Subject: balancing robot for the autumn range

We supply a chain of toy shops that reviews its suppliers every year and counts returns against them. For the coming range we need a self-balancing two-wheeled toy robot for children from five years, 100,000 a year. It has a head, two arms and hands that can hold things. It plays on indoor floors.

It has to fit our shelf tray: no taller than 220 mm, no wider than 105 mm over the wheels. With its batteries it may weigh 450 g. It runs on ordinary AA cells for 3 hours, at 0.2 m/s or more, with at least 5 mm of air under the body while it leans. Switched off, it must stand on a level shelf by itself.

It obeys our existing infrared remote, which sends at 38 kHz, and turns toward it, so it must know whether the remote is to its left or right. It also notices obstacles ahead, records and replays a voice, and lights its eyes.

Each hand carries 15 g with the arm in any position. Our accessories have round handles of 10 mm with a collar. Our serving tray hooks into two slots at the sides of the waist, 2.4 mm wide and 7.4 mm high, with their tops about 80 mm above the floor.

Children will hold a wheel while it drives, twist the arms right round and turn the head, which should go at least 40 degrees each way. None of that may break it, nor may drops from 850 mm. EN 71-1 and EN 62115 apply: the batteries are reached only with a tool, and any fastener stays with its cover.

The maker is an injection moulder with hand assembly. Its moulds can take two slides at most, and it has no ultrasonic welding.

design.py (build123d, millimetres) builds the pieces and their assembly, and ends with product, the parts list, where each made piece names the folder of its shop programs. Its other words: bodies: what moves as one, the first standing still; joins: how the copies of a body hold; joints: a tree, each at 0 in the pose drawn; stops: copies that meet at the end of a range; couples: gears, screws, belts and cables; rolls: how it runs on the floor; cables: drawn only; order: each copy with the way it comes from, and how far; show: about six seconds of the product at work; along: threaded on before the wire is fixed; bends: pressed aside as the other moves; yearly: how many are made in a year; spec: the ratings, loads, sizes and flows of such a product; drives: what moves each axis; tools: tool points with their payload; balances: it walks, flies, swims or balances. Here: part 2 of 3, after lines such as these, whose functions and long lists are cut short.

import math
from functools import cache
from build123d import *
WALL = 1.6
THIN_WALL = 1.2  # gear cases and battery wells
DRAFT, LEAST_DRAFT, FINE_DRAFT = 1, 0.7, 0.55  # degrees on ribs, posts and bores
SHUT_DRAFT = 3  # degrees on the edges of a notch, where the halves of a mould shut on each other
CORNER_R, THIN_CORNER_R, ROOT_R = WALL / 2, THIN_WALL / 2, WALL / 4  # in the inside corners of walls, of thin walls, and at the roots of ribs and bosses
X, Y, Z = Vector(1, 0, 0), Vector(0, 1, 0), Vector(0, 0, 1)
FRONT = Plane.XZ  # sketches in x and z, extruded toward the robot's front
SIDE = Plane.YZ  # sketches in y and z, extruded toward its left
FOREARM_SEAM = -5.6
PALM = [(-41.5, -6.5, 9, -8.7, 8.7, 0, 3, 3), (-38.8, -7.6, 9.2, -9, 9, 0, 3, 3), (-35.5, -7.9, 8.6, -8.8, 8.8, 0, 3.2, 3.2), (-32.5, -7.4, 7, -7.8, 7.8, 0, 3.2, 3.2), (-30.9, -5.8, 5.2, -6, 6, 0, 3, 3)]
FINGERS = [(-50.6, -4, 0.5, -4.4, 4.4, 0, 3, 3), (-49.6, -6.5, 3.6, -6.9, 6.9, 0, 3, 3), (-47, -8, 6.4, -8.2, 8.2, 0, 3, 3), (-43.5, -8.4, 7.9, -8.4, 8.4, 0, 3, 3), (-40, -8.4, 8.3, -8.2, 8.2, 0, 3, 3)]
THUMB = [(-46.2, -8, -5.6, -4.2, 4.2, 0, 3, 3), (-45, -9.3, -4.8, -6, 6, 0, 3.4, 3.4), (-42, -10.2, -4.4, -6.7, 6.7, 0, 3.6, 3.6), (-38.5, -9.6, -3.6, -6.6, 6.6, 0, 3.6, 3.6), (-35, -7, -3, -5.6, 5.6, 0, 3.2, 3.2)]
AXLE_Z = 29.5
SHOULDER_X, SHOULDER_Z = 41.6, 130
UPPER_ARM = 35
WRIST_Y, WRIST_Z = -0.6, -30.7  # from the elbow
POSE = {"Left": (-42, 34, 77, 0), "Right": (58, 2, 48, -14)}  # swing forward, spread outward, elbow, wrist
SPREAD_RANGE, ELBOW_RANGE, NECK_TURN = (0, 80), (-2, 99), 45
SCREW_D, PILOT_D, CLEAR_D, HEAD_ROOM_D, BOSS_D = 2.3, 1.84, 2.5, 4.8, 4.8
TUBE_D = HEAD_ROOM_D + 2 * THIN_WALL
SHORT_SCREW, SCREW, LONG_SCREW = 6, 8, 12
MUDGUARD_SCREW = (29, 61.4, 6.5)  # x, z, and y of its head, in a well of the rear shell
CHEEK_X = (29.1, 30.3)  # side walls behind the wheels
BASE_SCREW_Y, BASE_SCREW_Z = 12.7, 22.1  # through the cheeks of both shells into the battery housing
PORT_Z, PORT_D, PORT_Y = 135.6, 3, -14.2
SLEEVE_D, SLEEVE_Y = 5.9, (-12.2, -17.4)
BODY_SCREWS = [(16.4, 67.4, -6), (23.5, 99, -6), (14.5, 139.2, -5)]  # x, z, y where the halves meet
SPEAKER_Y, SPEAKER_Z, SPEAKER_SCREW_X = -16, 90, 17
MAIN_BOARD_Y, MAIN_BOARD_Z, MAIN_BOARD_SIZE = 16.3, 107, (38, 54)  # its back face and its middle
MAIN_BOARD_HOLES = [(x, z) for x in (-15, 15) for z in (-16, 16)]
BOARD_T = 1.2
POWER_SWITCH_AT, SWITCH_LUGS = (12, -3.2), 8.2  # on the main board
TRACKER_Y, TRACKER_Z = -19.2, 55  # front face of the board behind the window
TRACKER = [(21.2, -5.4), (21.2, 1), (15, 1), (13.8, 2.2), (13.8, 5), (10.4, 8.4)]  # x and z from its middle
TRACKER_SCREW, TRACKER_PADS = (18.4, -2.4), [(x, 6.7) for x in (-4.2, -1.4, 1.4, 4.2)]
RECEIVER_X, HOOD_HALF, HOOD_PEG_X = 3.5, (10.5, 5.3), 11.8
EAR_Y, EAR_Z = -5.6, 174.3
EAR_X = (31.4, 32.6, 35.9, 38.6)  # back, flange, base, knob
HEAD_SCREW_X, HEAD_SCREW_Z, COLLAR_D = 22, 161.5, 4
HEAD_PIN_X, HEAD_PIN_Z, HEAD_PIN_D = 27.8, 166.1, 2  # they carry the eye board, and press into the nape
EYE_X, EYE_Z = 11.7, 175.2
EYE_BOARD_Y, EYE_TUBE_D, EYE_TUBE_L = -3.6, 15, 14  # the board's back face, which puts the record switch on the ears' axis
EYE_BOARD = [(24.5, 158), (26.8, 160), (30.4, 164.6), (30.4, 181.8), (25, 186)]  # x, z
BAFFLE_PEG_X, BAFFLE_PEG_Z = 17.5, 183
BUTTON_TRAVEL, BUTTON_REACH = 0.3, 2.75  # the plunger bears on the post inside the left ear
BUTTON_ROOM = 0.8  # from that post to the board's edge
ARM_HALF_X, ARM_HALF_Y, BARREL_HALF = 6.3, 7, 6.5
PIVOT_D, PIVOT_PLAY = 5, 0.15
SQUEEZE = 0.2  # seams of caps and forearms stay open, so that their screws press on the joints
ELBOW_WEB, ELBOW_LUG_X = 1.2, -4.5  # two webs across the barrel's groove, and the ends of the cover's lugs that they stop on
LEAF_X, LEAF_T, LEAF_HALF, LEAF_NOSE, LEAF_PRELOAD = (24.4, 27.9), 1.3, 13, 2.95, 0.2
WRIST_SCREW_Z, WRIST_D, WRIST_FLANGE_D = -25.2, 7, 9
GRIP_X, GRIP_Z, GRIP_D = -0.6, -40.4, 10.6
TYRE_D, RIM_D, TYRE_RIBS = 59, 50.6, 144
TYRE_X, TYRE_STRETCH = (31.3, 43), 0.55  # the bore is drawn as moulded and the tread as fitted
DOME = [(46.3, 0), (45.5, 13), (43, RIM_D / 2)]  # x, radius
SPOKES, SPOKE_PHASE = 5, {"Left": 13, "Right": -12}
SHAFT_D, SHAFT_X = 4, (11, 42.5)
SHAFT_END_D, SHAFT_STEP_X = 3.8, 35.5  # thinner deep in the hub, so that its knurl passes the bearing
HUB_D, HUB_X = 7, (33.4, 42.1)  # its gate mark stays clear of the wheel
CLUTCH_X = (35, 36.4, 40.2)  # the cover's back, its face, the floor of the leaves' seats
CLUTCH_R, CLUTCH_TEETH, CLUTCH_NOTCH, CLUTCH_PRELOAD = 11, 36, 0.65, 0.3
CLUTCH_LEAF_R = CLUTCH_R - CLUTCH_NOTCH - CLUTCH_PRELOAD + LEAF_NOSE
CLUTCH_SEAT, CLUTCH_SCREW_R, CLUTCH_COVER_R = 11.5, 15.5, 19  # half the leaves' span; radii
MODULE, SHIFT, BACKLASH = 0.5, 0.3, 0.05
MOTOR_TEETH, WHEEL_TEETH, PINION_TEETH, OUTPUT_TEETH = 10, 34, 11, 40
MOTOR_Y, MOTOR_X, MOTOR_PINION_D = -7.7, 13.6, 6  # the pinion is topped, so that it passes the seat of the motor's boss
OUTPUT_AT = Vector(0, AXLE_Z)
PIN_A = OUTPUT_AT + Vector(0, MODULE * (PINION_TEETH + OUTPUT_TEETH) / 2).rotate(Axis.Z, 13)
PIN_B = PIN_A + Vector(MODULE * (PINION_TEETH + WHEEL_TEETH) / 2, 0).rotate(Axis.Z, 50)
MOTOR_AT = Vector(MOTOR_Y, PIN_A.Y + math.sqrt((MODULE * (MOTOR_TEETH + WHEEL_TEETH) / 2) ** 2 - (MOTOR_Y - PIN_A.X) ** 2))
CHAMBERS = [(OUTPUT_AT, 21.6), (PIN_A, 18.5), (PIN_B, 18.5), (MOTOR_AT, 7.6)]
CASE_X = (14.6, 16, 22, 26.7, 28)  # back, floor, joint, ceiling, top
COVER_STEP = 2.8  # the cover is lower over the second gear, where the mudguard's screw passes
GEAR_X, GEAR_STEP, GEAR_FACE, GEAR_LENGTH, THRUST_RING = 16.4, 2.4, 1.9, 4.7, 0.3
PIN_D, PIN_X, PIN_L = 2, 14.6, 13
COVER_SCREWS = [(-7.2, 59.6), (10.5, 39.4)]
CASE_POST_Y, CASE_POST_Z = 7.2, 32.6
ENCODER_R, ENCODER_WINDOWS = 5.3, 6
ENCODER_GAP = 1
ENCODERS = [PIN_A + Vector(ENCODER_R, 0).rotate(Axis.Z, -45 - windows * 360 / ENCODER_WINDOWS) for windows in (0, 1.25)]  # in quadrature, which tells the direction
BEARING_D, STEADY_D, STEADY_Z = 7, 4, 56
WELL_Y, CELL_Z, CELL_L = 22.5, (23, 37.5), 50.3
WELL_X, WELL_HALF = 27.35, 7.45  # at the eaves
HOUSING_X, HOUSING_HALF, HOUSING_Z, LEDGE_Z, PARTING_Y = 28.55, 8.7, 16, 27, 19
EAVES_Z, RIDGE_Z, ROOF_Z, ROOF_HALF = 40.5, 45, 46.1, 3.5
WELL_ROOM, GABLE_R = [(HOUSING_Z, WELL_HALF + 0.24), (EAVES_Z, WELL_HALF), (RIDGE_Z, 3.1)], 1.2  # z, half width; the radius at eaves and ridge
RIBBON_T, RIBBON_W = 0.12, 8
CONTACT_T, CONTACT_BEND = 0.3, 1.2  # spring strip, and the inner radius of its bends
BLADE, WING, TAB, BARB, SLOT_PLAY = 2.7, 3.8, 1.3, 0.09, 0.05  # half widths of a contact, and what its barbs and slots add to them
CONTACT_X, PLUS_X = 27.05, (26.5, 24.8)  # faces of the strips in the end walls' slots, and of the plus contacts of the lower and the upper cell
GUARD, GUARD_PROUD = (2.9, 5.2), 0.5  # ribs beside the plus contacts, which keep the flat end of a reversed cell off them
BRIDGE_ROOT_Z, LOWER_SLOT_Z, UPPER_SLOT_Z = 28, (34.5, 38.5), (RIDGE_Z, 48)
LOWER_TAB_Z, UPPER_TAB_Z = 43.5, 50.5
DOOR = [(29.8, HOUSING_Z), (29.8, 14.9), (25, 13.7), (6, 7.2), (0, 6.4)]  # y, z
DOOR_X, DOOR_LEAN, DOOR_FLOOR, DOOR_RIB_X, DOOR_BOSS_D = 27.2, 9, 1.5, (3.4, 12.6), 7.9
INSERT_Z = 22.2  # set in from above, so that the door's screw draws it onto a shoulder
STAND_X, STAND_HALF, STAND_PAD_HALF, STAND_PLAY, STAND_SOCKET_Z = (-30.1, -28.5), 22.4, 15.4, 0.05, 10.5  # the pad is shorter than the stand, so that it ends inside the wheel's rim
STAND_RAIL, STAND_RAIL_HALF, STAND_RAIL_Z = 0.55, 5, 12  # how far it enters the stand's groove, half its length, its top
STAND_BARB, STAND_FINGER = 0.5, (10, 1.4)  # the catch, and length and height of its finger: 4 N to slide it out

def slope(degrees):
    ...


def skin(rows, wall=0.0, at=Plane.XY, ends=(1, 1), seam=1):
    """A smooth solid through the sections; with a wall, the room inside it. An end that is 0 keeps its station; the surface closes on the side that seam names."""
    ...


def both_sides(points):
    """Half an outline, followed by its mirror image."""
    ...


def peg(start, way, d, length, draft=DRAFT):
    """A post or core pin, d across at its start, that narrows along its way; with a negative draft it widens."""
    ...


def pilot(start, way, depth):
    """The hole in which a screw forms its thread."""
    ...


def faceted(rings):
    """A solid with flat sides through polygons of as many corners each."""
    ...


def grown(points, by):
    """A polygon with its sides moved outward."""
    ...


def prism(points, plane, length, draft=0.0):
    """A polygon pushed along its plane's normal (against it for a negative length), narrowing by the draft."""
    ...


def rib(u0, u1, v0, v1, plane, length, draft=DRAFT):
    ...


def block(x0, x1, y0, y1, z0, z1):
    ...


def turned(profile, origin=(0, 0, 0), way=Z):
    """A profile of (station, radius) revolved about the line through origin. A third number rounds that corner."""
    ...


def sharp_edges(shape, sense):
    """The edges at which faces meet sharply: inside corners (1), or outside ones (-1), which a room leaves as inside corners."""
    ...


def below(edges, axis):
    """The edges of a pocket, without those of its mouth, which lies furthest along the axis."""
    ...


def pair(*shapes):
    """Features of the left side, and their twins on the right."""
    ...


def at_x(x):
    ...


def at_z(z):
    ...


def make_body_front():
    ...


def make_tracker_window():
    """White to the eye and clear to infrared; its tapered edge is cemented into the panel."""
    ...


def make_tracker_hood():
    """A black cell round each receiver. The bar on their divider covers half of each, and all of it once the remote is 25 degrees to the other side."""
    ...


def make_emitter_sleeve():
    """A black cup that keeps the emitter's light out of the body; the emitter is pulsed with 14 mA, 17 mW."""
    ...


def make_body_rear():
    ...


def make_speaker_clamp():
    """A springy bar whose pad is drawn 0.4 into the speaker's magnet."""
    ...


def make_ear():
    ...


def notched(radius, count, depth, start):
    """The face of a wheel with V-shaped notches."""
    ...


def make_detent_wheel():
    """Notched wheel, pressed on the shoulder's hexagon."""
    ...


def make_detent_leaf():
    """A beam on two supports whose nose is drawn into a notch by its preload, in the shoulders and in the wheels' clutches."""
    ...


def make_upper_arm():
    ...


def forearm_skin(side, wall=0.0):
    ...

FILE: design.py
def elbow_notch(side):
    """Room for the upper arm. Its edges lie just beyond the elbow's stops."""
    notch = [(-20, -8.5), (ARM_HALF_Y + 0.2, -8.5), (ARM_HALF_Y + 0.2, 3.6), (20, 3.6), (20, 20), (-20, 20)]
    more, lean = (-0.12, SHUT_DRAFT) if side > 0 else (0.3, 0)
    return prism(grown(notch, more), at_x(BARREL_HALF + 0.2), -2 * BARREL_HALF - 0.4, -lean)


def between_webs(profile, inset, draft):
    """The two sectors of a ring that the barrel's webs don't sweep over the elbow's range, less an inset at their ends."""
    straight, bent = ELBOW_RANGE
    free = [(0, 0), *(tuple(Vector(0, 12).rotate(Axis.Z, angle))[:2] for angle in (bent, straight + 180))]
    sector = turned(profile, way=X) & prism(grown(free, -ELBOW_WEB / 2 - inset), at_x(-12), 12, draft)
    return [sector, sector.rotate(Axis.X, 180)]


def wrist_slot():
    """The way in for the hand's peg, and its seat."""
    r = WRIST_D / 2 + 0.1
    low, high = WRIST_Z - 15, WRIST_Z + 2
    return [peg((-0.1, WRIST_Y, low), Z, 2 * r, high - low, 0), rib(WRIST_Y - r, WRIST_Y + r, low, high, at_x(-0.1), -8, -SHUT_DRAFT)]


def forearm_seam(side):
    return FOREARM_SEAM if side > 0 else FOREARM_SEAM - SQUEEZE


def forearm_half(side):
    """The hollow forearm outside (1) or inside (-1) its seam, about the elbow."""
    with BuildPart() as half:
        add(forearm_skin(side))
        add(forearm_skin(side, 1.5), mode=Mode.SUBTRACT)
        add(elbow_notch(side), mode=Mode.SUBTRACT)
        add(block(forearm_seam(side), -side * 20, -20, 20, -40, 20), mode=Mode.SUBTRACT)
    return half.part


@cache
def make_left_forearm():
    with BuildPart() as forearm:
        add(forearm_half(1))
        bosses = turned([(BARREL_HALF, 3.6), (BARREL_HALF, 4.7), (12, 4.8), (12, 3.5)], way=X), peg((12, 0, 0), -X, PIVOT_D + 0.14, 14, LEAST_DRAFT), peg((-4.4, WRIST_Y, WRIST_SCREW_Z), X, BOSS_D - 0.2, 15, -DRAFT)
        add([boss & forearm_skin(1, 0.7) for boss in bosses])
        add([pilot((-2, 0, 0), X, 9), pilot((-4.4, WRIST_Y, WRIST_SCREW_Z), X, 9)], mode=Mode.SUBTRACT)
        add(wrist_slot(), mode=Mode.SUBTRACT)
    return forearm.part


@cache
def make_left_forearm_cover():
    half, screw, root = WRIST_D / 2 - 0.1, (WRIST_Y, WRIST_SCREW_Z), -BARREL_HALF - 0.2
    with BuildPart() as cover:
        add(forearm_half(-1))
        pads = peg((-BARREL_HALF, 0, 0), -X, TUBE_D + 0.6, 6, -DRAFT), peg((-4.6, *screw), -X, 2 * half, 6, -DRAFT), rib(WRIST_Y - half - 0.01, WRIST_Y + half + 0.01, WRIST_Z, WRIST_SCREW_Z, at_x(-4.6), -6, -DRAFT)
        lugs = between_webs([(-12, 3.6), (-12, 5.9), (root, 5.8), (root, 5.6), (ELBOW_LUG_X, 5.55), (ELBOW_LUG_X, 4.25), (root, 4.2), (root, 3.6)], 0, DRAFT)  # the elbow's stops
        add([pad & forearm_skin(-1, 0.5) for pad in (*pads, *lugs)])
        add([core & forearm_skin(-1, 1.5) for core in between_webs([(-12, 3.55), (-12, 4.55), (ELBOW_LUG_X + 1, 4.65), (ELBOW_LUG_X + 1, 3.45)], 1.2, -DRAFT)], mode=Mode.SUBTRACT)  # cored against sinking
        add(block(FOREARM_SEAM - 0.7, -WRIST_D / 2, WRIST_Y - half, WRIST_Y + half, WRIST_Z + 0.1, WRIST_Z + 1.35))  # the tongue that squeezes the wrist
        add(peg((-BARREL_HALF - 0.2, 0, 0), X, PIVOT_D, BARREL_HALF - 2, LEAST_DRAFT))
        add([peg((0, 0, 0), -X, CLEAR_D, 10, 0), peg((-8.3, 0, 0), -X, HEAD_ROOM_D, 5, 0), peg((0, *screw), -X, CLEAR_D, 10, 0)], mode=Mode.SUBTRACT)
        add([peg((-6, *screw), -X, HEAD_ROOM_D, 5, -DRAFT), rib(WRIST_Y - HEAD_ROOM_D / 2 + 0.01, WRIST_Y + HEAD_ROOM_D / 2 - 0.01, WRIST_Z - 1, WRIST_SCREW_Z, at_x(-6), -5, -DRAFT)], mode=Mode.SUBTRACT)
    return cover.part


def make_right_forearm():
    return mirror(make_left_forearm(), Plane.YZ)


def make_right_forearm_cover():
    return mirror(make_left_forearm_cover(), Plane.YZ)


def make_hand():
    r = GRIP_D / 2
    grip = [(-12, 0), (-12, r + 3), (-7.4, r + 0.5), (-6, r + 0.1), (0, r), (6, r + 0.1), (7.4, r + 0.5), (12, r + 3), (12, 0)]
    flange = WRIST_Z + 1.6
    with BuildPart() as hand:
        add([skin(PALM), skin(FINGERS)])
        add([prism([(-3.6, -55), (-3.6, -44), (-3, -36.8), (-15, -36.8), (-15, -55)], FRONT, way, -1.5) for way in (12, -12)], mode=Mode.SUBTRACT)
        add(skin(THUMB))
        add(prism(both_sides([(0, FINGERS[0][0] + 0.05), (12, FINGERS[0][0] + 0.3), (12, PALM[-1][0] - 0.3), (0, PALM[-1][0] - 0.05)]), at_x(-15), 30), mode=Mode.INTERSECT)
        add(turned(grip, (GRIP_X, 0, GRIP_Z), Y), mode=Mode.SUBTRACT)
        add(turned([(-32, 0), (-32, WRIST_D / 2), (flange - 0.1, WRIST_D / 2), (flange, WRIST_FLANGE_D / 2), (flange + 1.1, WRIST_FLANGE_D / 2), (flange + 1.3, 0)]))
        add(peg((0, 0, flange + 1.3), -Z, 4.8, 6.2), mode=Mode.SUBTRACT)
    return hand.part


# ---------------------------------------------------------------- wheels, about z, which points outward

def dome(under):
    """Half the section of a wheel, up to so far under its face."""
    with BuildSketch() as profile:
        with BuildLine():
            ThreePointArc(*((r, x - under) for x, r in DOME))
            Polyline((RIM_D / 2, DOME[-1][0] - under), (RIM_D / 2 + 0.2, TYRE_X[0]), (0, TYRE_X[0]), (0, DOME[0][0] - under))
        make_face()
    return profile.sketch


def clutch_seats():
    """What stands inside a wheel: the hub's bearing and thrust ring, seats for the ends of both leaves, and the cover's bosses."""
    _, face, floor = CLUTCH_X
    back, front, end = CLUTCH_LEAF_R, CLUTCH_LEAF_R - LEAF_T - 0.1, LEAF_HALF + 0.05
    with BuildPart() as seats:
        add([turned([(floor, 0), (floor, HUB_D / 2 + 1.3), (46, HUB_D / 2 + 1.4), (46, 0)]), turned([(floor, CLUTCH_R - 2.2), (floor, CLUTCH_R - 1), (46, CLUTCH_R - 0.9), (46, CLUTCH_R - 2.3)])])
        add(pair(peg((CLUTCH_SCREW_R, 0, face), Z, BOSS_D, 9, -DRAFT)))
        for s in (1, -1):
            add(pair(rib(CLUTCH_SEAT, end + THIN_WALL, s * (front - THIN_WALL), s * (back + THIN_WALL), at_z(face), 9, -LEAST_DRAFT)))
            add(pair(rib(CLUTCH_SEAT - 0.3, end, s * front, s * (back - 0.04), at_z(floor), face - floor, -LEAST_DRAFT)), mode=Mode.SUBTRACT)
    return seats.part


def make_wheel():
    inner, bore, flange = TYRE_X[0], RIM_D / 2 - WALL + 0.2, RIM_D / 2 + 1.3
    with BuildPart() as spokes:
        with BuildSketch(at_z(42)):
            with PolarLocations(0, SPOKES):
                for s in (1, -1):
                    Polygon(*[(4, s * 1), (22, s * 0.6), (22.8, s * 1.2), (22, s * 2), (9, s * 3.1), (7, s * 3.7), (4, s * 3.7)][::s], align=None)
            Circle(6.4)
            Circle(4.5, mode=Mode.SUBTRACT)
        extrude(amount=6)
        revolve(FRONT * dome(1.1), Axis.Z, mode=Mode.SUBTRACT)
    with BuildPart() as room:
        with BuildSketch(FRONT) as profile:
            add(dome(2.3))
            Polygon((0, inner), (bore, inner), (bore - 15 * slope(1.3), inner + 15), (0, inner + 15), align=None, mode=Mode.INTERSECT)
            fillet(profile.vertices().sort_by(Axis.X)[-2], CORNER_R)
        revolve(axis=Axis.Z)
        add(clutch_seats(), mode=Mode.SUBTRACT)
        fillet(sharp_edges(room.part, -1).filter_by_position(Axis.Z, CLUTCH_X[2] + 1.5, DOME[0][0]), ROOT_R)
    with BuildPart() as wheel:
        with BuildSketch(FRONT) as profile:
            add(dome(0))
            Polygon((0, inner), (flange, inner), (flange - 0.06, inner + 1.1), (0, inner + 1.1), align=None)  # behind the tyre
            fillet(profile.vertices().group_by(Axis.Y)[1].sort_by(Axis.X)[-2], THIN_CORNER_R)
        revolve(axis=Axis.Z)
        add(room.part, mode=Mode.SUBTRACT)
        add(spokes.part, mode=Mode.SUBTRACT)
        add([peg((0, 0, 43.9), Z, 5, 4, 0), peg((0, 0, SHAFT_X[1] + 0.2), -Z, HUB_D + 0.1, 3, 0), peg((0, 0, CLUTCH_X[2]), Z, HUB_D + 0.7, 0.4, 45)], mode=Mode.SUBTRACT)
        add(pair(pilot((CLUTCH_SCREW_R, 0, CLUTCH_X[1]), Z, 5.6)), mode=Mode.SUBTRACT)
    return wheel.part


def make_clutch_hub():
    """Pressed on the half shaft's knurl; the wheel turns on it when the clutch slips."""
    (inner, outer), back, front = HUB_X, CLUTCH_X[1] + 0.1, CLUTCH_X[2] - 0.1
    r, free, tight = HUB_D / 2, SHAFT_D / 2 + 0.02, SHAFT_END_D / 2 - 0.03
    with BuildPart() as hub:
        extrude(Pos(0, 0, back) * notched(CLUTCH_R, CLUTCH_TEETH, CLUTCH_NOTCH, 90), front - back, dir=Z)
        add(peg((0, 0, back), Z, 2 * CLUTCH_R - 4, front - back - 1.5), mode=Mode.SUBTRACT)
        add(turned([(inner, 0), (inner, r - 0.35), (inner + 0.3, r - 0.05), (front - 1, r), (outer - 0.3, r), (outer, r - 0.3), (outer, 0)]))
        add(turned([(inner, 0), (inner, free + 0.3), (inner + 0.3, free), (SHAFT_STEP_X, free), (SHAFT_STEP_X + 0.3, tight), (outer, tight), (outer, 0)]), mode=Mode.SUBTRACT)
    return hub.part


def make_clutch_cover():
    """Keeps hub and leaves in the wheel."""
    with BuildPart() as cover:
        with BuildSketch():
            Circle(CLUTCH_COVER_R)
            Circle(HUB_D / 2 + 0.05, mode=Mode.SUBTRACT)
            with GridLocations(2 * CLUTCH_SCREW_R, 0, 2, 1):
                Circle(CLEAR_D / 2, mode=Mode.SUBTRACT)
        extrude(amount=CLUTCH_X[1] - CLUTCH_X[0])
    return cover.part


def make_tyre():
    crest, bore, (inner, outer) = TYRE_D / 2, RIM_D / 2 - TYRE_STRETCH, TYRE_X
    tread = [(Vector(r, 0).rotate(Axis.Z, (k + part) * 360 / TYRE_RIBS)) for k in range(TYRE_RIBS) for part, r in ((-0.15, crest), (0.15, crest), (0.5, crest - 0.4))]
    with BuildPart() as tyre:
        with BuildSketch(at_z(inner)):
            Polygon(*tread, align=None)
        extrude(amount=outer - inner)
        add(turned([(inner, 0), (inner, RIM_D / 2 + 1.4), (inner + 1.1, RIM_D / 2 + 1.35), (inner + 1.1, bore + 0.18 + THIN_CORNER_R), (inner + 1.1 + THIN_CORNER_R, bore + 0.18), (outer, bore), (outer, 0)]), mode=Mode.SUBTRACT)
        add(turned([(outer, crest - 1), (outer, crest + 1), (outer - 2.6, crest + 1)]), mode=Mode.SUBTRACT)
    return tyre.part


def shaft_profile():
    r, end, step, length = SHAFT_D / 2, SHAFT_END_D / 2, SHAFT_STEP_X - SHAFT_X[0], SHAFT_X[1] - SHAFT_X[0]
    return [(0, 0), (0, r - 0.3), (0.3, r), (step, r), (step + 0.3, end), (length - 0.3, end), (length, end - 0.3), (length, 0)]


def make_half_shaft():
    """Knurled under the output gear and the clutch hub."""
    with BuildPart() as shaft:
        add(turned(shaft_profile()))
    return shaft.part


# ---------------------------------------------------------------- gearbox

def teeth(count, shift, outside=math.inf):
    """The face of a 20 degree involute gear with a tooth on x."""
    pitch, pressure = MODULE * count / 2, math.radians(20)
    base, tip, root = pitch * math.cos(pressure), min(pitch + MODULE * (1 + shift), outside / 2), pitch - MODULE * (1.25 - shift)

    def flank(r, k, side):
        roll = math.acos(min(base / r, 1))
        half = (MODULE * (math.pi / 2 + 2 * shift * math.tan(pressure)) - BACKLASH) / (2 * pitch) + math.tan(pressure) - pressure - math.tan(roll) + roll
        return Vector(r, 0).rotate(Axis.Z, k * 360 / count + side * math.degrees(half))

    foot, edges = max(base, root), []
    for k in range(count):
        edges += [Edge.make_three_point_arc(*(flank(r, k, side) for r in (foot, (foot + tip) / 2, tip))) for side in (-1, 1)]
        edges += [Edge.make_line(flank(tip, k, -1), flank(tip, k, 1)), Edge.make_line(flank(root, k, 1), flank(root, k + 1, -1))]
        edges += [Edge.make_line(flank(root, k, side), flank(foot, k, side)) for side in (-1, 1) if root < foot]
    return Face(Wire(edges))


def make_motor_pinion():
    with BuildPart() as pinion:
        extrude(teeth(MOTOR_TEETH, SHIFT, MOTOR_PINION_D), 2.4, dir=Z)
        Hole((PIN_D - 0.05) / 2)
    return pinion.part


def make_compound_gear():
    with BuildPart() as gear:
        extrude(teeth(WHEEL_TEETH, -SHIFT), GEAR_FACE, dir=Z)
        extrude(teeth(PINION_TEETH, SHIFT), GEAR_LENGTH, dir=Z)
        Hole((PIN_D + 0.1) / 2)
        with PolarLocations(ENCODER_R, ENCODER_WINDOWS):
            Hole(1.3)  # the first gear's windows are counted by the encoder
    return gear.part


def make_output_gear():
    with BuildPart() as gear:
        extrude(Pos(0, 0, -THRUST_RING) * teeth(OUTPUT_TEETH, -SHIFT), 2.8, dir=-Z)
        add(peg((0, 0, 0), -Z, HUB_D + 0.2, 7.4))
        Hole((SHAFT_D - 0.06) / 2)
    return gear.part


def chambers(wall, start, end, step=0.0):
    """The outline round all gears, from the case's joint face to a floor or ceiling."""
    return [peg((start, at.X, at.Y), X * math.copysign(1, end - start), d + 2 * wall, abs(end - start) - step * (at is PIN_B)) for at, d in CHAMBERS]

def make_gear_case():
    back, floor, joint, _, _ = CASE_X
    motor_z, flat = MOTOR_AT.Y, -MOTOR_Y + MOTOR_FLATS / 2 + 0.1
    with BuildPart() as case:
        add([peg((back, at.X, at.Y), X, d + 2 * THIN_WALL + 0.1, joint - back) for at, d in CHAMBERS])
        add(block(back, floor, -flat - THIN_WALL, flat + THIN_WALL, motor_z - 4.5, motor_z + 4.5))
        add([peg((back, y, z), X, BOSS_D + 0.2, joint - back) for y, z in COVER_SCREWS])
        add(rib(-1, 1, -3.6, 0, Plane((back, *COVER_SCREWS[0]), x_dir=Y, z_dir=X), joint - back))
        add(rib(-4, 0, -1.4, 1.9, Plane((back, *COVER_SCREWS[1]), x_dir=Y, z_dir=X), joint - back))
        add(chambers(0, joint, floor), mode=Mode.SUBTRACT)
        add([rib(s * flat, s * (flat + THIN_WALL), motor_z - 4.5, motor_z + 4.5, at_x(back), -8, LEAST_DRAFT) for s in (1, -1)])  # cradle for both motors' flats
        add([peg((back, MOTOR_Y, motor_z), -X, 9, back - MOTOR_X), peg((back, -MOTOR_Y, motor_z), -X, 9, back - (MOTOR_BODY - MOTOR_X))])
        add([peg((back, CASE_POST_Y, CASE_POST_Z), -X, TUBE_D + 0.3, back), peg((back, -CASE_POST_Y, CASE_POST_Z), -X, BOSS_D + 0.3, back + 1.2, LEAST_DRAFT)])
        add([peg((back, 0, AXLE_Z), -X, BEARING_D - 0.4, back - SHAFT_X[0] + 1.3), peg((floor, 0, AXLE_Z), X, BEARING_D, 19 - floor)])
        for at, top in ((PIN_A, GEAR_X), (PIN_B, GEAR_X + GEAR_STEP)):
            add([peg((floor, at.X, at.Y), X, 4.2, top - 0.05 - floor), peg((back, at.X, at.Y), -X, 4.2, 0.9)])
            add(peg((PIN_X, at.X, at.Y), X, PIN_D + 0.02, 6, 0), mode=Mode.SUBTRACT)
        holes = [peg((MOTOR_X, MOTOR_Y, motor_z), X, MOTOR_BOSS + 0.1, 3, 0), peg((11, -MOTOR_Y, motor_z), X, MOTOR_BOSS + 0.1, 2.6, 0), peg((SHAFT_X[0] - 0.2, 0, AXLE_Z), X, SHAFT_D + 0.1, 10, 0),
                 peg((0, CASE_POST_Y, CASE_POST_Z), X, BOSS_D + 0.15, 1.2, 0), peg((0, CASE_POST_Y, CASE_POST_Z), X, CLEAR_D, 4, 0), peg((2.7, CASE_POST_Y, CASE_POST_Z), X, HEAD_ROOM_D, 14, -LEAST_DRAFT),
                 pilot((-1.2, -CASE_POST_Y, CASE_POST_Z), X, 8), peg((floor, -CASE_POST_Y, CASE_POST_Z), -X, 2.6, 8), *(pilot((joint, y, z), -X, 8) for y, z in COVER_SCREWS),
                 peg((MOTOR_X, MOTOR_Y, motor_z), X, MOTOR_BOSS + 0.7, 0.4, 45), peg((19, 0, AXLE_Z), -X, SHAFT_D + 0.7, 0.4, 45)]
        add(holes, mode=Mode.SUBTRACT)
        for y, z, _ in ENCODERS:  # a pocket, and a window in its shoulder
            add([block(back - 1, GEAR_X - ENCODER_GAP, y - 1.76, y + 1.76, z - 1.41, z + 1.41), block(back, floor, y - 1.4, y + 1.4, z - 1.05, z + 1.05)], mode=Mode.SUBTRACT)
    return case.part


def make_gear_cover():
    _, _, joint, ceiling, top = CASE_X
    stop = CHEEK_X[0] - 0.15
    with BuildPart() as cover:
        add(chambers(THIN_WALL, joint, top, COVER_STEP))
        for (y, z), near in zip(COVER_SCREWS, (MOTOR_AT, PIN_A)):
            inward = Vector(y, z) + (near - Vector(y, z)).normalized() * 2
            add([peg((joint, y, z), X, BOSS_D + 0.2, 1.5, 0), peg((joint, inward.X, inward.Y), X, BOSS_D, 1.5, 0)])
        add(chambers(0, joint, ceiling, COVER_STEP), mode=Mode.SUBTRACT)
        add(turned([(ceiling, 4.2), (ceiling + 0.35, 4.5), (ceiling + 0.35, 6.5), (ceiling, 6.8)], (0, 0, AXLE_Z), X), mode=Mode.SUBTRACT)  # room for the output gear's gate mark
        add([peg((top, 0, AXLE_Z), X, BEARING_D + 0.04, 33 - top, FINE_DRAFT), peg((top - COVER_STEP, 0, STEADY_Z), X, STEADY_D + 0.08, CHEEK_X[1] - top + COVER_STEP, FINE_DRAFT)])  # the cheeks grip both
        for at, gear in ((PIN_A, GEAR_X + 2 * GEAR_STEP), (PIN_B, GEAR_X + GEAR_STEP)):
            end = gear + GEAR_LENGTH + 0.15
            add(peg((end, at.X, at.Y), X, 4.5, stop - end))
            add(peg((PIN_X + PIN_L + 0.1, at.X, at.Y), -X, PIN_D + 0.05, 6, 0), mode=Mode.SUBTRACT)
        add([peg((joint, 0, AXLE_Z), X, SHAFT_D + 0.1, 12, 0), *(peg((joint, y, z), X, CLEAR_D, 2, 0) for y, z in COVER_SCREWS)], mode=Mode.SUBTRACT)
    return cover.part


# ---------------------------------------------------------------- battery housing, door and parking stand

def well(levels):
    """A solid about a well's middle. levels: z, half length, half width."""
    return faceted([[Vector(u * x, v * y, z) for u, v in ((1, -1), (1, 1), (-1, 1), (-1, -1))] for z, x, y in levels])


def slot(face, half, z0, z1):
    """Room for a contact's strip, which is pushed in from below."""
    return block(face - SLOT_PLAY, face + CONTACT_T + SLOT_PLAY, -half - SLOT_PLAY, half + SLOT_PLAY, z0, z1)


@cache
def cell_room():
    """The inside of a well. The bridge lies at -x, behind its guard ribs; at +x a wall keeps the lower and the upper contact apart."""
    lean = slope(FINE_DRAFT)
    faces = [end * (x - GUARD_PROUD - (ROOF_Z - z) * lean) for end, x, z in zip((-1, 1), PLUS_X, CELL_Z)]
    with BuildPart() as room:
        add(well([(z, WELL_X + (EAVES_Z - z) * lean, half) for z, half in WELL_ROOM]))
        fillet(below(room.edges().filter_by(Axis.X), -Axis.Z), GABLE_R)
        add([rib(face, math.copysign(30, face), s * GUARD[0], s * GUARD[1], at_z(ROOF_Z), -31, FINE_DRAFT) for face in faces for s in (1, -1)], mode=Mode.SUBTRACT)
        for beside, radius in ((True, THIN_CORNER_R), (False, ROOT_R)):  # the end walls' corners, beside the guard ribs and between them
            edges = below(sharp_edges(room.part, -1), -Axis.Z)
            fillet([edge for edge in edges if abs(edge.center().X) > WELL_X - 0.1 and (abs(edge.center().Y) > GUARD[1] - 1) == beside], radius)
        add([rib(PLUS_X[1] + CONTACT_T, 30, -4, 4, at_z(ROOF_Z), CELL_Z[1] - ROOF_Z, FINE_DRAFT), block(CONTACT_X - 0.95, 30, -4, 4, LOWER_SLOT_Z[0], CELL_Z[1])], mode=Mode.SUBTRACT)
        add([slot(CONTACT_X, BLADE, *LOWER_SLOT_Z), slot(CONTACT_X, TAB, LOWER_SLOT_Z[1], LOWER_SLOT_Z[1] + 1), slot(PLUS_X[1], TAB, *UPPER_SLOT_Z)])
        add(block(SLOT_PLAY - CONTACT_X, -WELL_X - 0.3, -WING - SLOT_PLAY, WING + SLOT_PLAY, HOUSING_Z, BRIDGE_ROOT_Z) & well([(z, WELL_X + (EAVES_Z - z) * lean, 6) for z, _ in WELL_ROOM]))
    return room.part


def in_wells(*shapes):
    return [Pos(0, side * WELL_Y, 0) * shape for side in (-1, 1) for shape in shapes]


def tab_notch():
    """Lays the lower contact's tab bare for its lead."""
    return rib(CONTACT_X - SLOT_PLAY, 32, -BLADE, BLADE, at_z(LOWER_SLOT_Z[1] + 1), 8, -FINE_DRAFT)


def parting_step():
    """Between the wells, where the mould's parting steps down from the ledges to the floor."""
    return rib(-60, 60, -PARTING_Y, PARTING_Y, at_z(HOUSING_Z), ROOF_Z, -SHUT_DRAFT)


def well_skin():
    """The outside of the rear well, under its gabled roof. It draws in above and below the ledge, and from the floor up toward the other well."""
    more, radius = (LEDGE_Z - HOUSING_Z) * slope(FINE_DRAFT), THIN_CORNER_R + THIN_WALL
    with BuildPart() as solid:
        with BuildSketch(at_z(HOUSING_Z)):
            with Locations((0, WELL_Y)):
                RectangleRounded(2 * (HOUSING_X + 2 * more), 2 * (HOUSING_HALF + 2 * more), radius + more)
        extrude(amount=ROOF_Z + 1 - HOUSING_Z, taper=FINE_DRAFT)
        add(Pos(0, WELL_Y, 0) * prism(both_sides([(10, HOUSING_Z), (10, EAVES_Z - 0.8), (ROOF_HALF, ROOF_Z)]), at_x(-30), 60), mode=Mode.INTERSECT)
        add(block(-40, 40, 0, 40, HOUSING_Z, LEDGE_Z) - parting_step(), mode=Mode.SUBTRACT)
        with BuildSketch(at_z(LEDGE_Z)):
            with Locations((0, WELL_Y)):
                RectangleRounded(2 * (HOUSING_X + more), 2 * (HOUSING_HALF + more), radius)
        extrude(amount=HOUSING_Z - LEDGE_Z, taper=FINE_DRAFT)
    return solid.part


def ledge():
    """Lies between a shell's shelves. Its root is rounded, and runs out in the well's wall."""
    wall, tip, top = WELL_Y + HOUSING_HALF + 0.08, 33.8, LEDGE_Z + 1.4
    with BuildPart() as solid:
        with BuildSketch(SIDE) as outline:
            Polygon((wall - 0.5, LEDGE_Z - 1), (wall, LEDGE_Z - 1), (wall, LEDGE_Z), (tip, LEDGE_Z), (tip, top), (wall, top), (wall, top + 1), (wall - 0.5, top + 1), align=None)
            fillet(outline.vertices().group_by(Axis.X)[1].sort_by(Axis.Y)[1:3], ROOT_R)
        extrude(amount=18, both=True)
    return solid.part


def stand_window(more=0.0):
    """The room over the stand's rail, up through the pad; the stand's catch clicks into it. Its ends lean, because the mould shuts on them."""
    x0, x1, half, rise = STAND_X[0] - STAND_PLAY - more, STAND_X[1] + STAND_PLAY + more, STAND_RAIL_HALF + 0.2, HOUSING_Z + 2 - STAND_RAIL_Z
    return Pos((x0 + x1) / 2, 0) * well([(STAND_RAIL_Z + up, (x1 - x0) / 2 + up * slope(FINE_DRAFT), half + up * slope(SHUT_DRAFT)) for up in (0, rise)])


def make_battery_housing():
    """Two wells and the floor between them, which the screws of the base and of the door go into. Its inside is."""
    floor, boss_end, between = HOUSING_Z + 1.3, CHEEK_X[0] - 0.15, WELL_Y - HOUSING_HALF
    socket = STAND_X[0] - 1.2, STAND_X[1] + 1.1, -STAND_RAIL_HALF - 1.7, STAND_RAIL_HALF + 1.7
    with BuildPart() as housing:
        add([turn * shape for shape in (well_skin(), ledge()) for turn in (Location(), HALF_TURN)])
        add(block(-HOUSING_X, HOUSING_X, -16, 16, HOUSING_Z, floor))
        add([peg((0, 0, INSERT_Z), -Z, 7, INSERT_Z - floor, -DRAFT), *pair(rib(2.6, 3.9, -14.6, 14.6, at_z(floor), 10.5, LEAST_DRAFT))])
        for side in (1, -1):
            boss = [(-2.47, HOUSING_Z), (-2.4, BASE_SCREW_Z + 0.3), (-0.9, BASE_SCREW_Z + 2.4), (1.9, BASE_SCREW_Z + 2.4), (2, HOUSING_Z)]
            add(pair(prism([(side * (BASE_SCREW_Y + u), z) for u, z in boss], at_x(0), 30) & rib(21, boss_end, -20, 20, at_z(HOUSING_Z), 10, FINE_DRAFT)))
        add(block(socket[0], -HOUSING_X + 0.5, -STAND_PAD_HALF, STAND_PAD_HALF, HOUSING_Z, floor))  # the pad on which the stand bears
        fillet(sharp_edges(housing.part, 1).filter_by(lambda edge: abs(edge.center().X) < 22 and abs(edge.center().Y) < between + 0.1), THIN_CORNER_R)
        for y in (BASE_SCREW_Y, -BASE_SCREW_Y):
            core = rib(22.2, 27.3, y - math.copysign(1.2, y), y + math.copysign(0.9, y), at_z(HOUSING_Z), 3.9).solid()
            add(pair(pilot((boss_end, y, BASE_SCREW_Z), -X, 7), core.fillet(THIN_CORNER_R, below(core.edges(), -Axis.Z))), mode=Mode.SUBTRACT)
        add(in_wells(rib(PLUS_X[1] - 1.2, CONTACT_X - 0.4, -TAB - 1.2, TAB + 1.2, at_z(ROOF_Z), UPPER_SLOT_Z[1] - ROOF_Z)))
        add(in_wells(cell_room(), tab_notch()), mode=Mode.SUBTRACT)
        add([peg((0, 0, INSERT_Z), -Z, 3.5, 4, 0), peg((0, 0, HOUSING_Z), Z, 2.7, 3, 0), peg((0, 0, HOUSING_Z), Z, 5, 1, 0)], mode=Mode.SUBTRACT)
        add(rib(*socket, at_z(HOUSING_Z), STAND_SOCKET_Z - HOUSING_Z))  # the stand's channel, with a rail on its inner wall
        add(rib(STAND_X[0] - STAND_PLAY, STAND_X[1] + STAND_PLAY, -10, 10, at_z(HOUSING_Z), STAND_SOCKET_Z - HOUSING_Z, -FINE_DRAFT), mode=Mode.SUBTRACT)
        add(block(STAND_X[1] - STAND_RAIL, STAND_X[1] + 0.5, -STAND_RAIL_HALF, STAND_RAIL_HALF, STAND_SOCKET_Z, STAND_RAIL_Z))
        add(stand_window(0.05), mode=Mode.SUBTRACT)
    return housing.part


def make_cell_ribbon():
    """Lines a well behind the cells. Its outer end is glued, and a pull on its tail draws both cells out."""
    lining = [(WELL_Y + s * half, z) for s, levels in ((1, WELL_ROOM), (-1, WELL_ROOM[::-1])) for z, half in levels]
    back = [*lining, (6, HOUSING_Z)]
    face = grown([*back, (6, 10), (lining[0][0], 10)], -RIBBON_T)[:len(back)]
    with BuildPart() as ribbon:
        with BuildSketch(SIDE) as strip:
            Polygon(*back, *face[::-1], align=None)
            for line, radius in ((face, GABLE_R - RIBBON_T), (back, GABLE_R)):
                fillet([strip.vertices().sort_by_distance(corner)[0] for corner in line[1:5]], radius)
        extrude(amount=RIBBON_W / 2, both=True)
    return ribbon.part


def make_battery_door():
    """Its ribs carry the cells to the screw."""
    outline, near, top, above = both_sides(DOOR), WELL_Y - WELL_HALF, HOUSING_Z - 0.2, HOUSING_Z + 2
    mouth = DOOR_X - 1.5 + (above - HOUSING_Z) * slope(DOOR_LEAN)
    with BuildPart() as room:
        add(prism(both_sides([(25.5, above), *grown(outline, -1.5)[2:5]]), at_x(-30), 60))
        add(rib(-mouth, mouth, -40, 40, at_z(above), -14, DOOR_LEAN), mode=Mode.INTERSECT)
    with BuildPart() as pockets:
        add(room.part)
        add([*pair(*(rib(x - 0.6, x + 0.6, -40, 40, at_z(above), -12, -FINE_DRAFT) for x in DOOR_RIB_X)), rib(-30, 30, -0.6, 0.6, at_z(above), -12, -FINE_DRAFT)], mode=Mode.SUBTRACT)
        add(peg((0, 0, above), -Z, DOOR_BOSS_D, 12, -DRAFT), mode=Mode.SUBTRACT)
        fillet(below(sharp_edges(pockets.part, -1), Axis.Z), THIN_CORNER_R)
    with BuildPart() as door:
        add(prism(outline, at_x(-30), 60))
        add(rib(-DOOR_X, DOOR_X, -40, 40, at_z(HOUSING_Z), -12, DOOR_LEAN), mode=Mode.INTERSECT)
        add([pockets.part, room.part & block(-30, 30, -30, 30, top, above)], mode=Mode.SUBTRACT)
        for side in (1, -1):  # horns that enter the wells
            horn = [(near - 0.1, top), (near, 17.6), (near + 1.6, 17.6), (near + 3.6, top)]
            add(pair(prism([(side * y, z) for y, z in horn], at_x(DOOR_RIB_X[1] - 0.6), 1.2)))
        add(peg((0, 0, HOUSING_Z), -Z, DOOR_BOSS_D - 0.2, 1, -DRAFT))
        add([peg((0, 0, HOUSING_Z), -Z, 2.7, 3, 0), peg((0, 0, HOUSING_Z - DOOR_FLOOR), -Z, 5.6, 9, -DRAFT)], mode=Mode.SUBTRACT)
    return door.part


def barbed(half, z):
    """A tooth on a strip's edge, which bites into its slot against the way out."""
    return [(half, z), (half + BARB, z), (half + BARB, z + 0.4), (half, z + 1.4)]


# Each contact: the middle line of its strip in x and z as it sits, from below upward, and half its outline in y and z
ROOT_X = CONTACT_X + CONTACT_T / 2
LOWER_CREST_X, BRIDGE_CREST_X = (CELL_L - x + CONTACT_T / 2 for x in PLUS_X)
LOWER_CONTACT = ([(LOWER_CREST_X + 2.6, CELL_Z[0] - 3.3), (LOWER_CREST_X - 0.2, CELL_Z[0] - 1), (ROOT_X, LOWER_SLOT_Z[0] - 0.5), (ROOT_X, LOWER_TAB_Z)],
                 [(BLADE, HOUSING_Z), *barbed(BLADE, LOWER_SLOT_Z[0] + 1.5), (BLADE, LOWER_SLOT_Z[1]), (TAB, LOWER_SLOT_Z[1]), (TAB, LOWER_TAB_Z)])
UPPER_CONTACT = ([(PLUS_X[1] + 1.1, CELL_Z[1] - 2.7), (PLUS_X[1] + CONTACT_T / 2, CELL_Z[1] - 0.4), (PLUS_X[1] + CONTACT_T / 2, UPPER_TAB_Z)],
                 [(BLADE, HOUSING_Z), (BLADE, UPPER_SLOT_Z[0]), (TAB, UPPER_SLOT_Z[0]), *barbed(TAB, UPPER_SLOT_Z[0] + 1), (TAB, UPPER_TAB_Z)])
BRIDGE_CONTACT = ([(ROOT_X, HOUSING_Z + 0.3), (ROOT_X, CELL_Z[0] - 3.2), (PLUS_X[0] + CONTACT_T / 2 - 0.02, CELL_Z[0] - 0.4), (ROOT_X, CELL_Z[0] + 2.4), (ROOT_X, BRIDGE_ROOT_Z + 0.3),
                   (BRIDGE_CREST_X - 0.04, CELL_Z[1] + 2.5), (BRIDGE_CREST_X + 0.8, CELL_Z[1] + 4.6)],
                  [(WING, HOUSING_Z + 0.3), *barbed(WING, HOUSING_Z + 1.2), (WING, CELL_Z[0] - 3.6), (BLADE, CELL_Z[0] - 3.6), (BLADE, CELL_Z[0] + 2.8), (WING, CELL_Z[0] + 2.8), (WING, BRIDGE_ROOT_Z),
                   (BLADE, BRIDGE_ROOT_Z), (BLADE, RIDGE_Z)])


def contact(line, outline):
    with BuildPart() as strip:
        with BuildSketch(FRONT):
            with BuildLine():
                FilletPolyline(*line, radius=CONTACT_BEND + CONTACT_T / 2)
            trace(line_width=CONTACT_T)
        extrude(amount=WING + 1, both=True)
        add(prism(both_sides(outline), at_x(20), 10), mode=Mode.INTERSECT)
    return strip.part


def make_lower_contact():
    """Minus terminal of a well: a leaf whose toe leads the cells in."""
    return contact(*LOWER_CONTACT)


def make_upper_contact():
    """Plus terminal of a well, backed by the wall."""
    return contact(*UPPER_CONTACT)


def make_bridge_contact():
    """Joins the cells of a well: a hump for the lower one's plus pole, and a leaf for the upper one's minus pole."""
    return contact(*BRIDGE_CONTACT)


def make_parking_stand():
    """A plate with a foot before and behind the axle. It slides in from the front, across the floor's load, which its top edge hands to the housing's pad.
    It hangs on the rail by a groove whose end stops it, and a finger in the top edge clicks in."""
    (length, high), top, tip, thick = STAND_FINGER, HOUSING_Z, -STAND_RAIL_HALF - 0.3, STAND_X[1] - STAND_X[0]
    outline = [(STAND_HALF - 6.9, 1.8), (STAND_HALF - 3.1, 0), (STAND_HALF - 0.4, 0), (STAND_HALF, 0.6), (STAND_HALF, top - 0.6), (STAND_HALF - 0.6, top)]
    with BuildPart() as stand:
        with BuildSketch():
            Polygon(*both_sides(outline), align=None)
            Polygon((tip, top), (tip + 2.4, top), (tip + 1.1, top + STAND_BARB), (tip + STAND_BARB, top + STAND_BARB), align=None)
            with Locations((tip - THIN_WALL, top - high - THIN_WALL)):
                RectangleRounded(length + THIN_WALL, THIN_WALL, ROOT_R, align=Align.MIN, mode=Mode.SUBTRACT)
            with Locations((tip - THIN_WALL, top - high - THIN_WALL / 2)):
                Rectangle(THIN_WALL, 2 * high, align=Align.MIN, mode=Mode.SUBTRACT)
        extrude(amount=thick)
        add(block(-STAND_RAIL_HALF - 0.1, STAND_HALF, STAND_SOCKET_Z - 0.2, STAND_RAIL_Z + 0.1, thick - STAND_RAIL - 0.1, thick), mode=Mode.SUBTRACT)
    return stand.part


# ---------------------------------------------------------------- boards

def board(outline, holes):
    with BuildPart() as bare:
        with BuildSketch():
            Polygon(*outline, align=None)
            for x, y, d in holes:
                with Locations((x, y)):
                    Circle(d / 2, mode=Mode.SUBTRACT)
        extrude(amount=BOARD_T)
    return bare.part


def clipped(width, height, corner=1.5):
    return both_sides([(width / 2 - corner, -height / 2), (width / 2, corner - height / 2), (width / 2, height / 2 - corner), (width / 2 - corner, height / 2)])


MAIN_BOARD = clipped(*MAIN_BOARD_SIZE), [(x, z, CLEAR_D) for x, z in MAIN_BOARD_HOLES]
TRACKER_BOARD = both_sides(TRACKER), [(s * x, z, d) for s in (1, -1) for x, z, d in ((*TRACKER_SCREW, CLEAR_D), (HOOD_PEG_X, 0, 2))]


def eye_board_edge(reach, half):
    """One side of the board, with its nose behind an ear."""
    low, edge = EYE_BOARD[:3], EYE_BOARD[2][0]
    return [*low, (edge, EAR_Z - half - 1), (reach, EAR_Z - half), (reach, EAR_Z + half), (edge, EAR_Z + half + 0.5), *EYE_BOARD[3 + (half > 6):]]


# the left ear stops on its switch, clear of the board; the right one is fixed
EYES_BOARD = ([(s * x, z - EYE_Z) for s, edge in ((1, eye_board_edge(EAR_X[0] - BUTTON_ROOM, 3.6)), (-1, eye_board_edge(EAR_X[0], 7.4)[::-1])) for x, z in edge],
              [(s * x, z - EYE_Z, d) for s in (1, -1) for x, z, d in ((HEAD_SCREW_X, HEAD_SCREW_Z, COLLAR_D + 0.1), (HEAD_PIN_X, HEAD_PIN_Z, HEAD_PIN_D + 0.1), (BAFFLE_PEG_X, BAFFLE_PEG_Z, 2))])


def make_main_board():
    (outline, holes), (x, y) = MAIN_BOARD, POWER_SWITCH_AT
    return board(outline, [*holes, *((x + s * SWITCH_LUGS / 2, y, 1.5) for s in (1, -1))])


def make_eye_board():
    return board(*EYES_BOARD)


def make_tracker_board():
    return board(*TRACKER_BOARD)


# ---------------------------------------------------------------- bought parts

MOTOR_D, MOTOR_FLATS, MOTOR_BODY, MOTOR_BOSS = 20.1, 15.1, 25, 6.1  # size 130
SWITCH_TRAVEL, DOOR_SCREW_NECK = 2, 2.2


def make_screw(length):
    r = SCREW_D / 2
    return turned([(-length, 0), (-length, 0.25), (1.84 - length, r), (0, r), (0, 2.2), (1.1, 2.2), (1.9, 1.45), (1.9, 0)]) - cross_recess(1.9)


def cross_recess(top):
    return block(-1.2, 1.2, -0.25, 0.25, top - 1.1, top) + block(-0.25, 0.25, -1.2, 1.2, top - 1.1, top)


def make_door_screw():
    """Captive: a ring on its neck keeps it in the door."""
    return turned([(-8, 0), (-8, 0.95), (-7.7, 1.25), (-DOOR_SCREW_NECK, 1.25), (-DOOR_SCREW_NECK, 0.95), (0, 0.95), (0, 2.5), (0.95, 2.5), (2.1, 1.45), (2.1, 0)]) - cross_recess(2.1)


def make_door_screw_ring():
    with BuildPart() as ring:
        with BuildSketch():
            Circle(2.25)
            Circle(0.95, mode=Mode.SUBTRACT)
            Polygon((0, -0.8), (1, -0.8), (2.3, -1), (2.3, 1), (1, 0.8), (0, 0.8), align=None, mode=Mode.SUBTRACT)
        extrude(amount=0.5)
    return ring.part


def make_insert():
    return turned([(-4, 1.25), (-4, 1.75), (0, 1.75), (0, 1.25)])


def make_gear_pin():
    return turned([(0, 0), (0, 0.8), (0.2, PIN_D / 2), (PIN_L - 0.2, PIN_D / 2), (PIN_L, 0.8), (PIN_L, 0)])


def make_cell():
    return turned([(0, 0), (0, 6.75), (0.5, 7.15), (48.6, 7.15), (49.1, 6.75), (49.1, 2.55), (CELL_L, 2.55), (CELL_L, 0)])


def make_motor():
    with BuildPart() as motor:
        for less, top, length in ((0, 0, 20), (1, -20, MOTOR_BODY - 20)):
            with BuildSketch(at_z(top)):
                Circle((MOTOR_D - less) / 2)
                Rectangle(MOTOR_FLATS - less, MOTOR_D + 1, mode=Mode.INTERSECT)
            extrude(amount=-length)
        fillet(motor.faces().sort_by(Axis.Z)[-1].edges(), 0.9)
        add([peg((0, 0, 0), Z, MOTOR_BOSS, 1.6, 0), peg((0, 0, -MOTOR_BODY), -Z, MOTOR_BOSS, 1.5, 0)])
        add([block(-1, 1, y - 0.2, y + 0.2, -MOTOR_BODY - 3, -MOTOR_BODY) for y in (-6.6, 6.6)])  # terminals
        add(peg((0, 0, -2.6), Z, PIN_D + 0.04, 5, 0), mode=Mode.SUBTRACT)
    return motor.part


def make_motor_shaft():
    return turned([(-2.5, 0), (-2.5, PIN_D / 2), (8.8, PIN_D / 2), (9, 0.8), (9, 0)])


def make_encoder():
    with BuildPart() as sensor:
        add(block(-1.7, 1.7, -1.35, 1.35, -1.5, 0))
        add([block(x - 0.25, x + 0.25, y - 0.1, y + 0.1, -4, -1.5) for x in (-0.9, 0.9) for y in (-1, 1)])
    return sensor.part


def make_speaker():
    with BuildPart() as speaker:
        add(turned([(0, 12), (0, 14), (-1.1, 14), (-1.1, 11.7), (-3.1, 11.4), (-3.1, 6.75), (-4.6, 6.75), (-5, 6.3), (-5, 0), (-0.8, 0), (-1.8, 4.8), (-0.4, 10), (-0.6, 12)]))
        add(block(-2.6, 2.6, 7.2, 10.6, -3.7, -3.1))  # terminals
    return speaker.part


def make_microphone():
    return turned([(0, 0), (0, 3), (-2.7, 3), (-2.7, 0)])


def make_emitter():
    with BuildPart() as lamp:
        add(turned([(0, 0), (0, 1.9), (1, 1.9), (1, PORT_D / 2), (3.8, PORT_D / 2), (4.7, 1.2), (5.2, 0.4), (5.2, 0)]))
        add(pair(block(1, 1.5, -0.25, 0.25, -4, 0)))
    return lamp.part


def make_power_switch():
    with BuildPart() as body:
        add(block(-4.3, 4.3, -2.15, 2.15, 0, 4.7))
        add(block(-1 - SWITCH_TRAVEL / 2, 1 + SWITCH_TRAVEL / 2, -1.05, 1.05, 3.7, 4.7), mode=Mode.SUBTRACT)
    return body.part


def make_power_lever():
    return block(0, 2, -1, 1, 3.75, 8.7)


def make_record_switch():
    """Side-push tactile switch; its plunger points along x."""
    with BuildPart() as body:
        add(block(-4.5, -1, -2.35, 2.35, 0, 1.65))
        add(block(-1.8 - BUTTON_TRAVEL, -1, -1.35, 1.35, 0.3, 1.35), mode=Mode.SUBTRACT)
    return body.part


def make_record_plunger():
    return block(-1.8, 0, -1.3, 1.3, 0.35, 1.3)


# ---------------------------------------------------------------- places

HALF_TURN = Rot(0, 0, 180)
SIDES = {"Left": 1, "Right": -1}
TURN = {"Left": Location(), "Right": HALF_TURN}  # of a gearbox and its wheel


def facing(at, way, x_dir=None):
    """The place of a piece whose own z points that way."""
    return Plane(Vector(at), x_dir=x_dir, z_dir=way).location


def in_gearbox(x, at, angle=0.0):
    return facing((x, at.X, at.Y), X, Y) * Rot(0, 0, angle)


def meshing(at, count, other_at, other_count, other_angle):
    """The angle at which a gear's teeth lie in the gaps of its mate."""
    toward = math.degrees(math.atan2(at.Y - other_at.Y, at.X - other_at.X))
    return toward + 180 - (180 - (toward - other_angle) * other_count) / count


# name, axis, x of the gear's back (of the last one's front), teeth that are driven, teeth that drive
TRAIN = [("motor", MOTOR_AT, GEAR_X - 0.1, None, MOTOR_TEETH), ("first gear", PIN_A, GEAR_X, WHEEL_TEETH, PINION_TEETH), ("second gear", PIN_B, GEAR_X + GEAR_STEP, WHEEL_TEETH, PINION_TEETH),
         ("third gear", PIN_A, GEAR_X + 2 * GEAR_STEP, WHEEL_TEETH, PINION_TEETH), ("wheel", OUTPUT_AT, CASE_X[3] - 0.2, OUTPUT_TEETH, None)]
GEAR_PLACES, angle = [in_gearbox(TRAIN[0][2], MOTOR_AT)], 0.0
for driver, driven in zip(TRAIN, TRAIN[1:]):
    angle = meshing(driven[1], driven[3], driver[1], driver[4], angle)
    GEAR_PLACES.append(in_gearbox(driven[2], driven[1], angle))

CAP_AT = {side: Pos(s * SHOULDER_X, 0, SHOULDER_Z) * Rot(-POSE[side][0], 0, 0) for side, s in SIDES.items()}
UPPER_AT = {side: CAP_AT[side] * Rot(0, -s * POSE[side][1], 0) for side, s in SIDES.items()}
FOREARM_AT = {side: UPPER_AT[side] * Pos(0, 0, -UPPER_ARM) * Rot(-POSE[side][2], 0, 0) for side in SIDES}
HAND_AT = {side: FOREARM_AT[side] * Pos(0, WRIST_Y, 0) * Rot(0, 0, s * POSE[side][3]) * TURN[side] for side, s in SIDES.items()}
WHEEL_AT = {side: TURN[side] * in_gearbox(0, OUTPUT_AT, 90 - SPOKE_PHASE[side]) for side in SIDES}
MAIN_BOARD_AT = facing((0, MAIN_BOARD_Y, MAIN_BOARD_Z), -Y, X)
EYE_BOARD_AT = facing((0, EYE_BOARD_Y, EYE_Z), -Y, X)
TRACKER_AT = facing((0, TRACKER_Y + BOARD_T, TRACKER_Z), -Y, X)
POWER_SWITCH_PLACE = MAIN_BOARD_AT * Pos(*POWER_SWITCH_AT) * Rot(180, 0, 0)
RECORD_SWITCH_PLACE = EYE_BOARD_AT * Pos(EAR_X[0], EAR_Z - EYE_Z, BOARD_T)
WELLS = [Pos(0, side * WELL_Y, 0) for side in (-1, 1)]
CELLS = [facing((end * (x - CELL_L), 0, z), end * X) for end, x, z in zip((-1, 1), PLUS_X, CELL_Z)][::-1]  # in a well: the upper one, then the lower
CLUTCH_LEAVES = [Rot(0, 0, turn) * Pos(0, -CLUTCH_LEAF_R, CLUTCH_X[1] + 0.15) for turn in (0, 180)]  # in a wheel


def point(place, *at):
    return list((place * Pos(*at)).position)


def direction(place, *way):
    return list((place * Pos(*way)).position - place.position)


if __name__ == "__main__":
    short_screw, screw, long_screw = (make_screw(length) for length in (SHORT_SCREW, SCREW, LONG_SCREW))
    ear, upper_arm, hand, detent_wheel, detent_leaf = make_ear(), make_upper_arm(), make_hand(), make_detent_wheel(), make_detent_leaf()
    gear_case, gear_cover, motor, motor_shaft, encoder = make_gear_case(), make_gear_cover(), make_motor(), make_motor_shaft(), make_encoder()
    pinion, compound_gear, output_gear, gear_pin, half_shaft = make_motor_pinion(), make_compound_gear(), make_output_gear(), make_gear_pin(), make_half_shaft()
    wheel, tyre, clutch_hub, clutch_cover, cell = make_wheel(), make_tyre(), make_clutch_hub(), make_clutch_cover(), make_cell()
    upper_contact, lower_contact, bridge_contact, ribbon = make_upper_contact(), make_lower_contact(), make_bridge_contact(), make_cell_ribbon()
    assembly = Compound(children=[
        Location() * make_body_rear(),  # Body rear-1
        Location() * make_body_front(),  # Body front-1
        *[facing((s * x, y + 2.7, z), Y) * screw for x, z, y in BODY_SCREWS for s in (1, -1)],  # Body screw
        *[facing((s * MUDGUARD_SCREW[0], MUDGUARD_SCREW[2], MUDGUARD_SCREW[1]), Y) * long_screw for s in (1, -1)],  # Mudguard screw

        *[facing((s * (CHEEK_X[1] + 0.15), side * BASE_SCREW_Y, BASE_SCREW_Z), s * X) * screw for s in (1, -1) for side in (-1, 1)],  # Base screw
        MAIN_BOARD_AT * make_main_board(),  # Main board-1
        *[MAIN_BOARD_AT * Pos(x, z, BOARD_T) * short_screw for x, z in MAIN_BOARD_HOLES],  # Board screw
        POWER_SWITCH_PLACE * make_power_switch(),  # Power switch-1
        POWER_SWITCH_PLACE * make_power_lever(),  # Power switch lever-1
        TRACKER_AT * make_tracker_board(),  # Tracker board-1
        *[facing((s * TRACKER_SCREW[0], TRACKER_Y + BOARD_T, TRACKER_Z + TRACKER_SCREW[1]), Y) * short_screw for s in (1, -1)],  # Board screw
        Location() * make_tracker_hood(),  # Tracker hood-1
        Location() * make_tracker_window(),  # Tracker window-1
        facing((0, SPEAKER_Y, SPEAKER_Z), -Y, X) * make_speaker(),  # Speaker-1
        facing((0, SPEAKER_Y + 5, SPEAKER_Z), Y, X) * make_speaker_clamp(),  # Speaker clamp-1
        *[facing((s * SPEAKER_SCREW_X, SPEAKER_Y + 5 + WALL, SPEAKER_Z), Y) * screw for s in (1, -1)],  # Speaker screw
        facing((0, PORT_Y + 1, PORT_Z), -Y, X) * make_emitter(),  # Obstacle emitter-1
        facing((0, SLEEVE_Y[0], PORT_Z), -Y, X) * make_emitter_sleeve(),  # Emitter sleeve-1
        Location() * make_battery_housing(),  # Battery housing-1
        Location() * make_battery_door(),  # Battery door-1
        Pos(0, 0, INSERT_Z) * make_insert(),  # Door insert-1
        facing((0, 0, HOUSING_Z - DOOR_FLOOR), -Z) * make_door_screw(),  # Door screw-1
        Pos(0, 0, HOUSING_Z + 0.1) * make_door_screw_ring(),  # Door screw ring-1
        *[place * upper_contact for place in WELLS],  # Upper contact
        *[place * lower_contact for place in WELLS],  # Lower contact
        *[place * HALF_TURN * bridge_contact for place in WELLS],  # Bridge contact
        *[place * level * cell for place in WELLS for level in CELLS],  # Cell
        *[turn * ribbon for turn in TURN.values()],  # Cell ribbon
        facing((STAND_X[0], 0, 0), X, Y) * make_parking_stand(),  # Parking stand-1
        *[turn * gear_case for turn in TURN.values()],  # Gear case
        *[turn * gear_cover for turn in TURN.values()],  # Gear cover
        *[turn * facing((2.7, CASE_POST_Y, CASE_POST_Z), X) * screw for turn in TURN.values()],  # Case screw
        *[turn * facing((CASE_X[2] + 1.5, y, z), X) * screw for turn in TURN.values() for y, z in COVER_SCREWS],  # Cover screw
        *[turn * in_gearbox(MOTOR_X, MOTOR_AT) * motor for turn in TURN.values()],  # Motor
        *[turn * in_gearbox(MOTOR_X, MOTOR_AT) * motor_shaft for turn in TURN.values()],  # Motor shaft
        *[turn * GEAR_PLACES[0] * pinion for turn in TURN.values()],  # Motor pinion
        *[turn * place * compound_gear for turn in TURN.values() for place in GEAR_PLACES[1:4]],  # Compound gear
        *[turn * GEAR_PLACES[4] * output_gear for turn in TURN.values()],  # Output gear
        *[turn * in_gearbox(PIN_X, at) * gear_pin for turn in TURN.values() for at in (PIN_A, PIN_B)],  # Gear pin
        *[turn * in_gearbox(GEAR_X - ENCODER_GAP, at) * encoder for turn in TURN.values() for at in ENCODERS],  # Wheel encoder
        *[turn * in_gearbox(SHAFT_X[0], OUTPUT_AT) * half_shaft for turn in TURN.values()],  # Half shaft
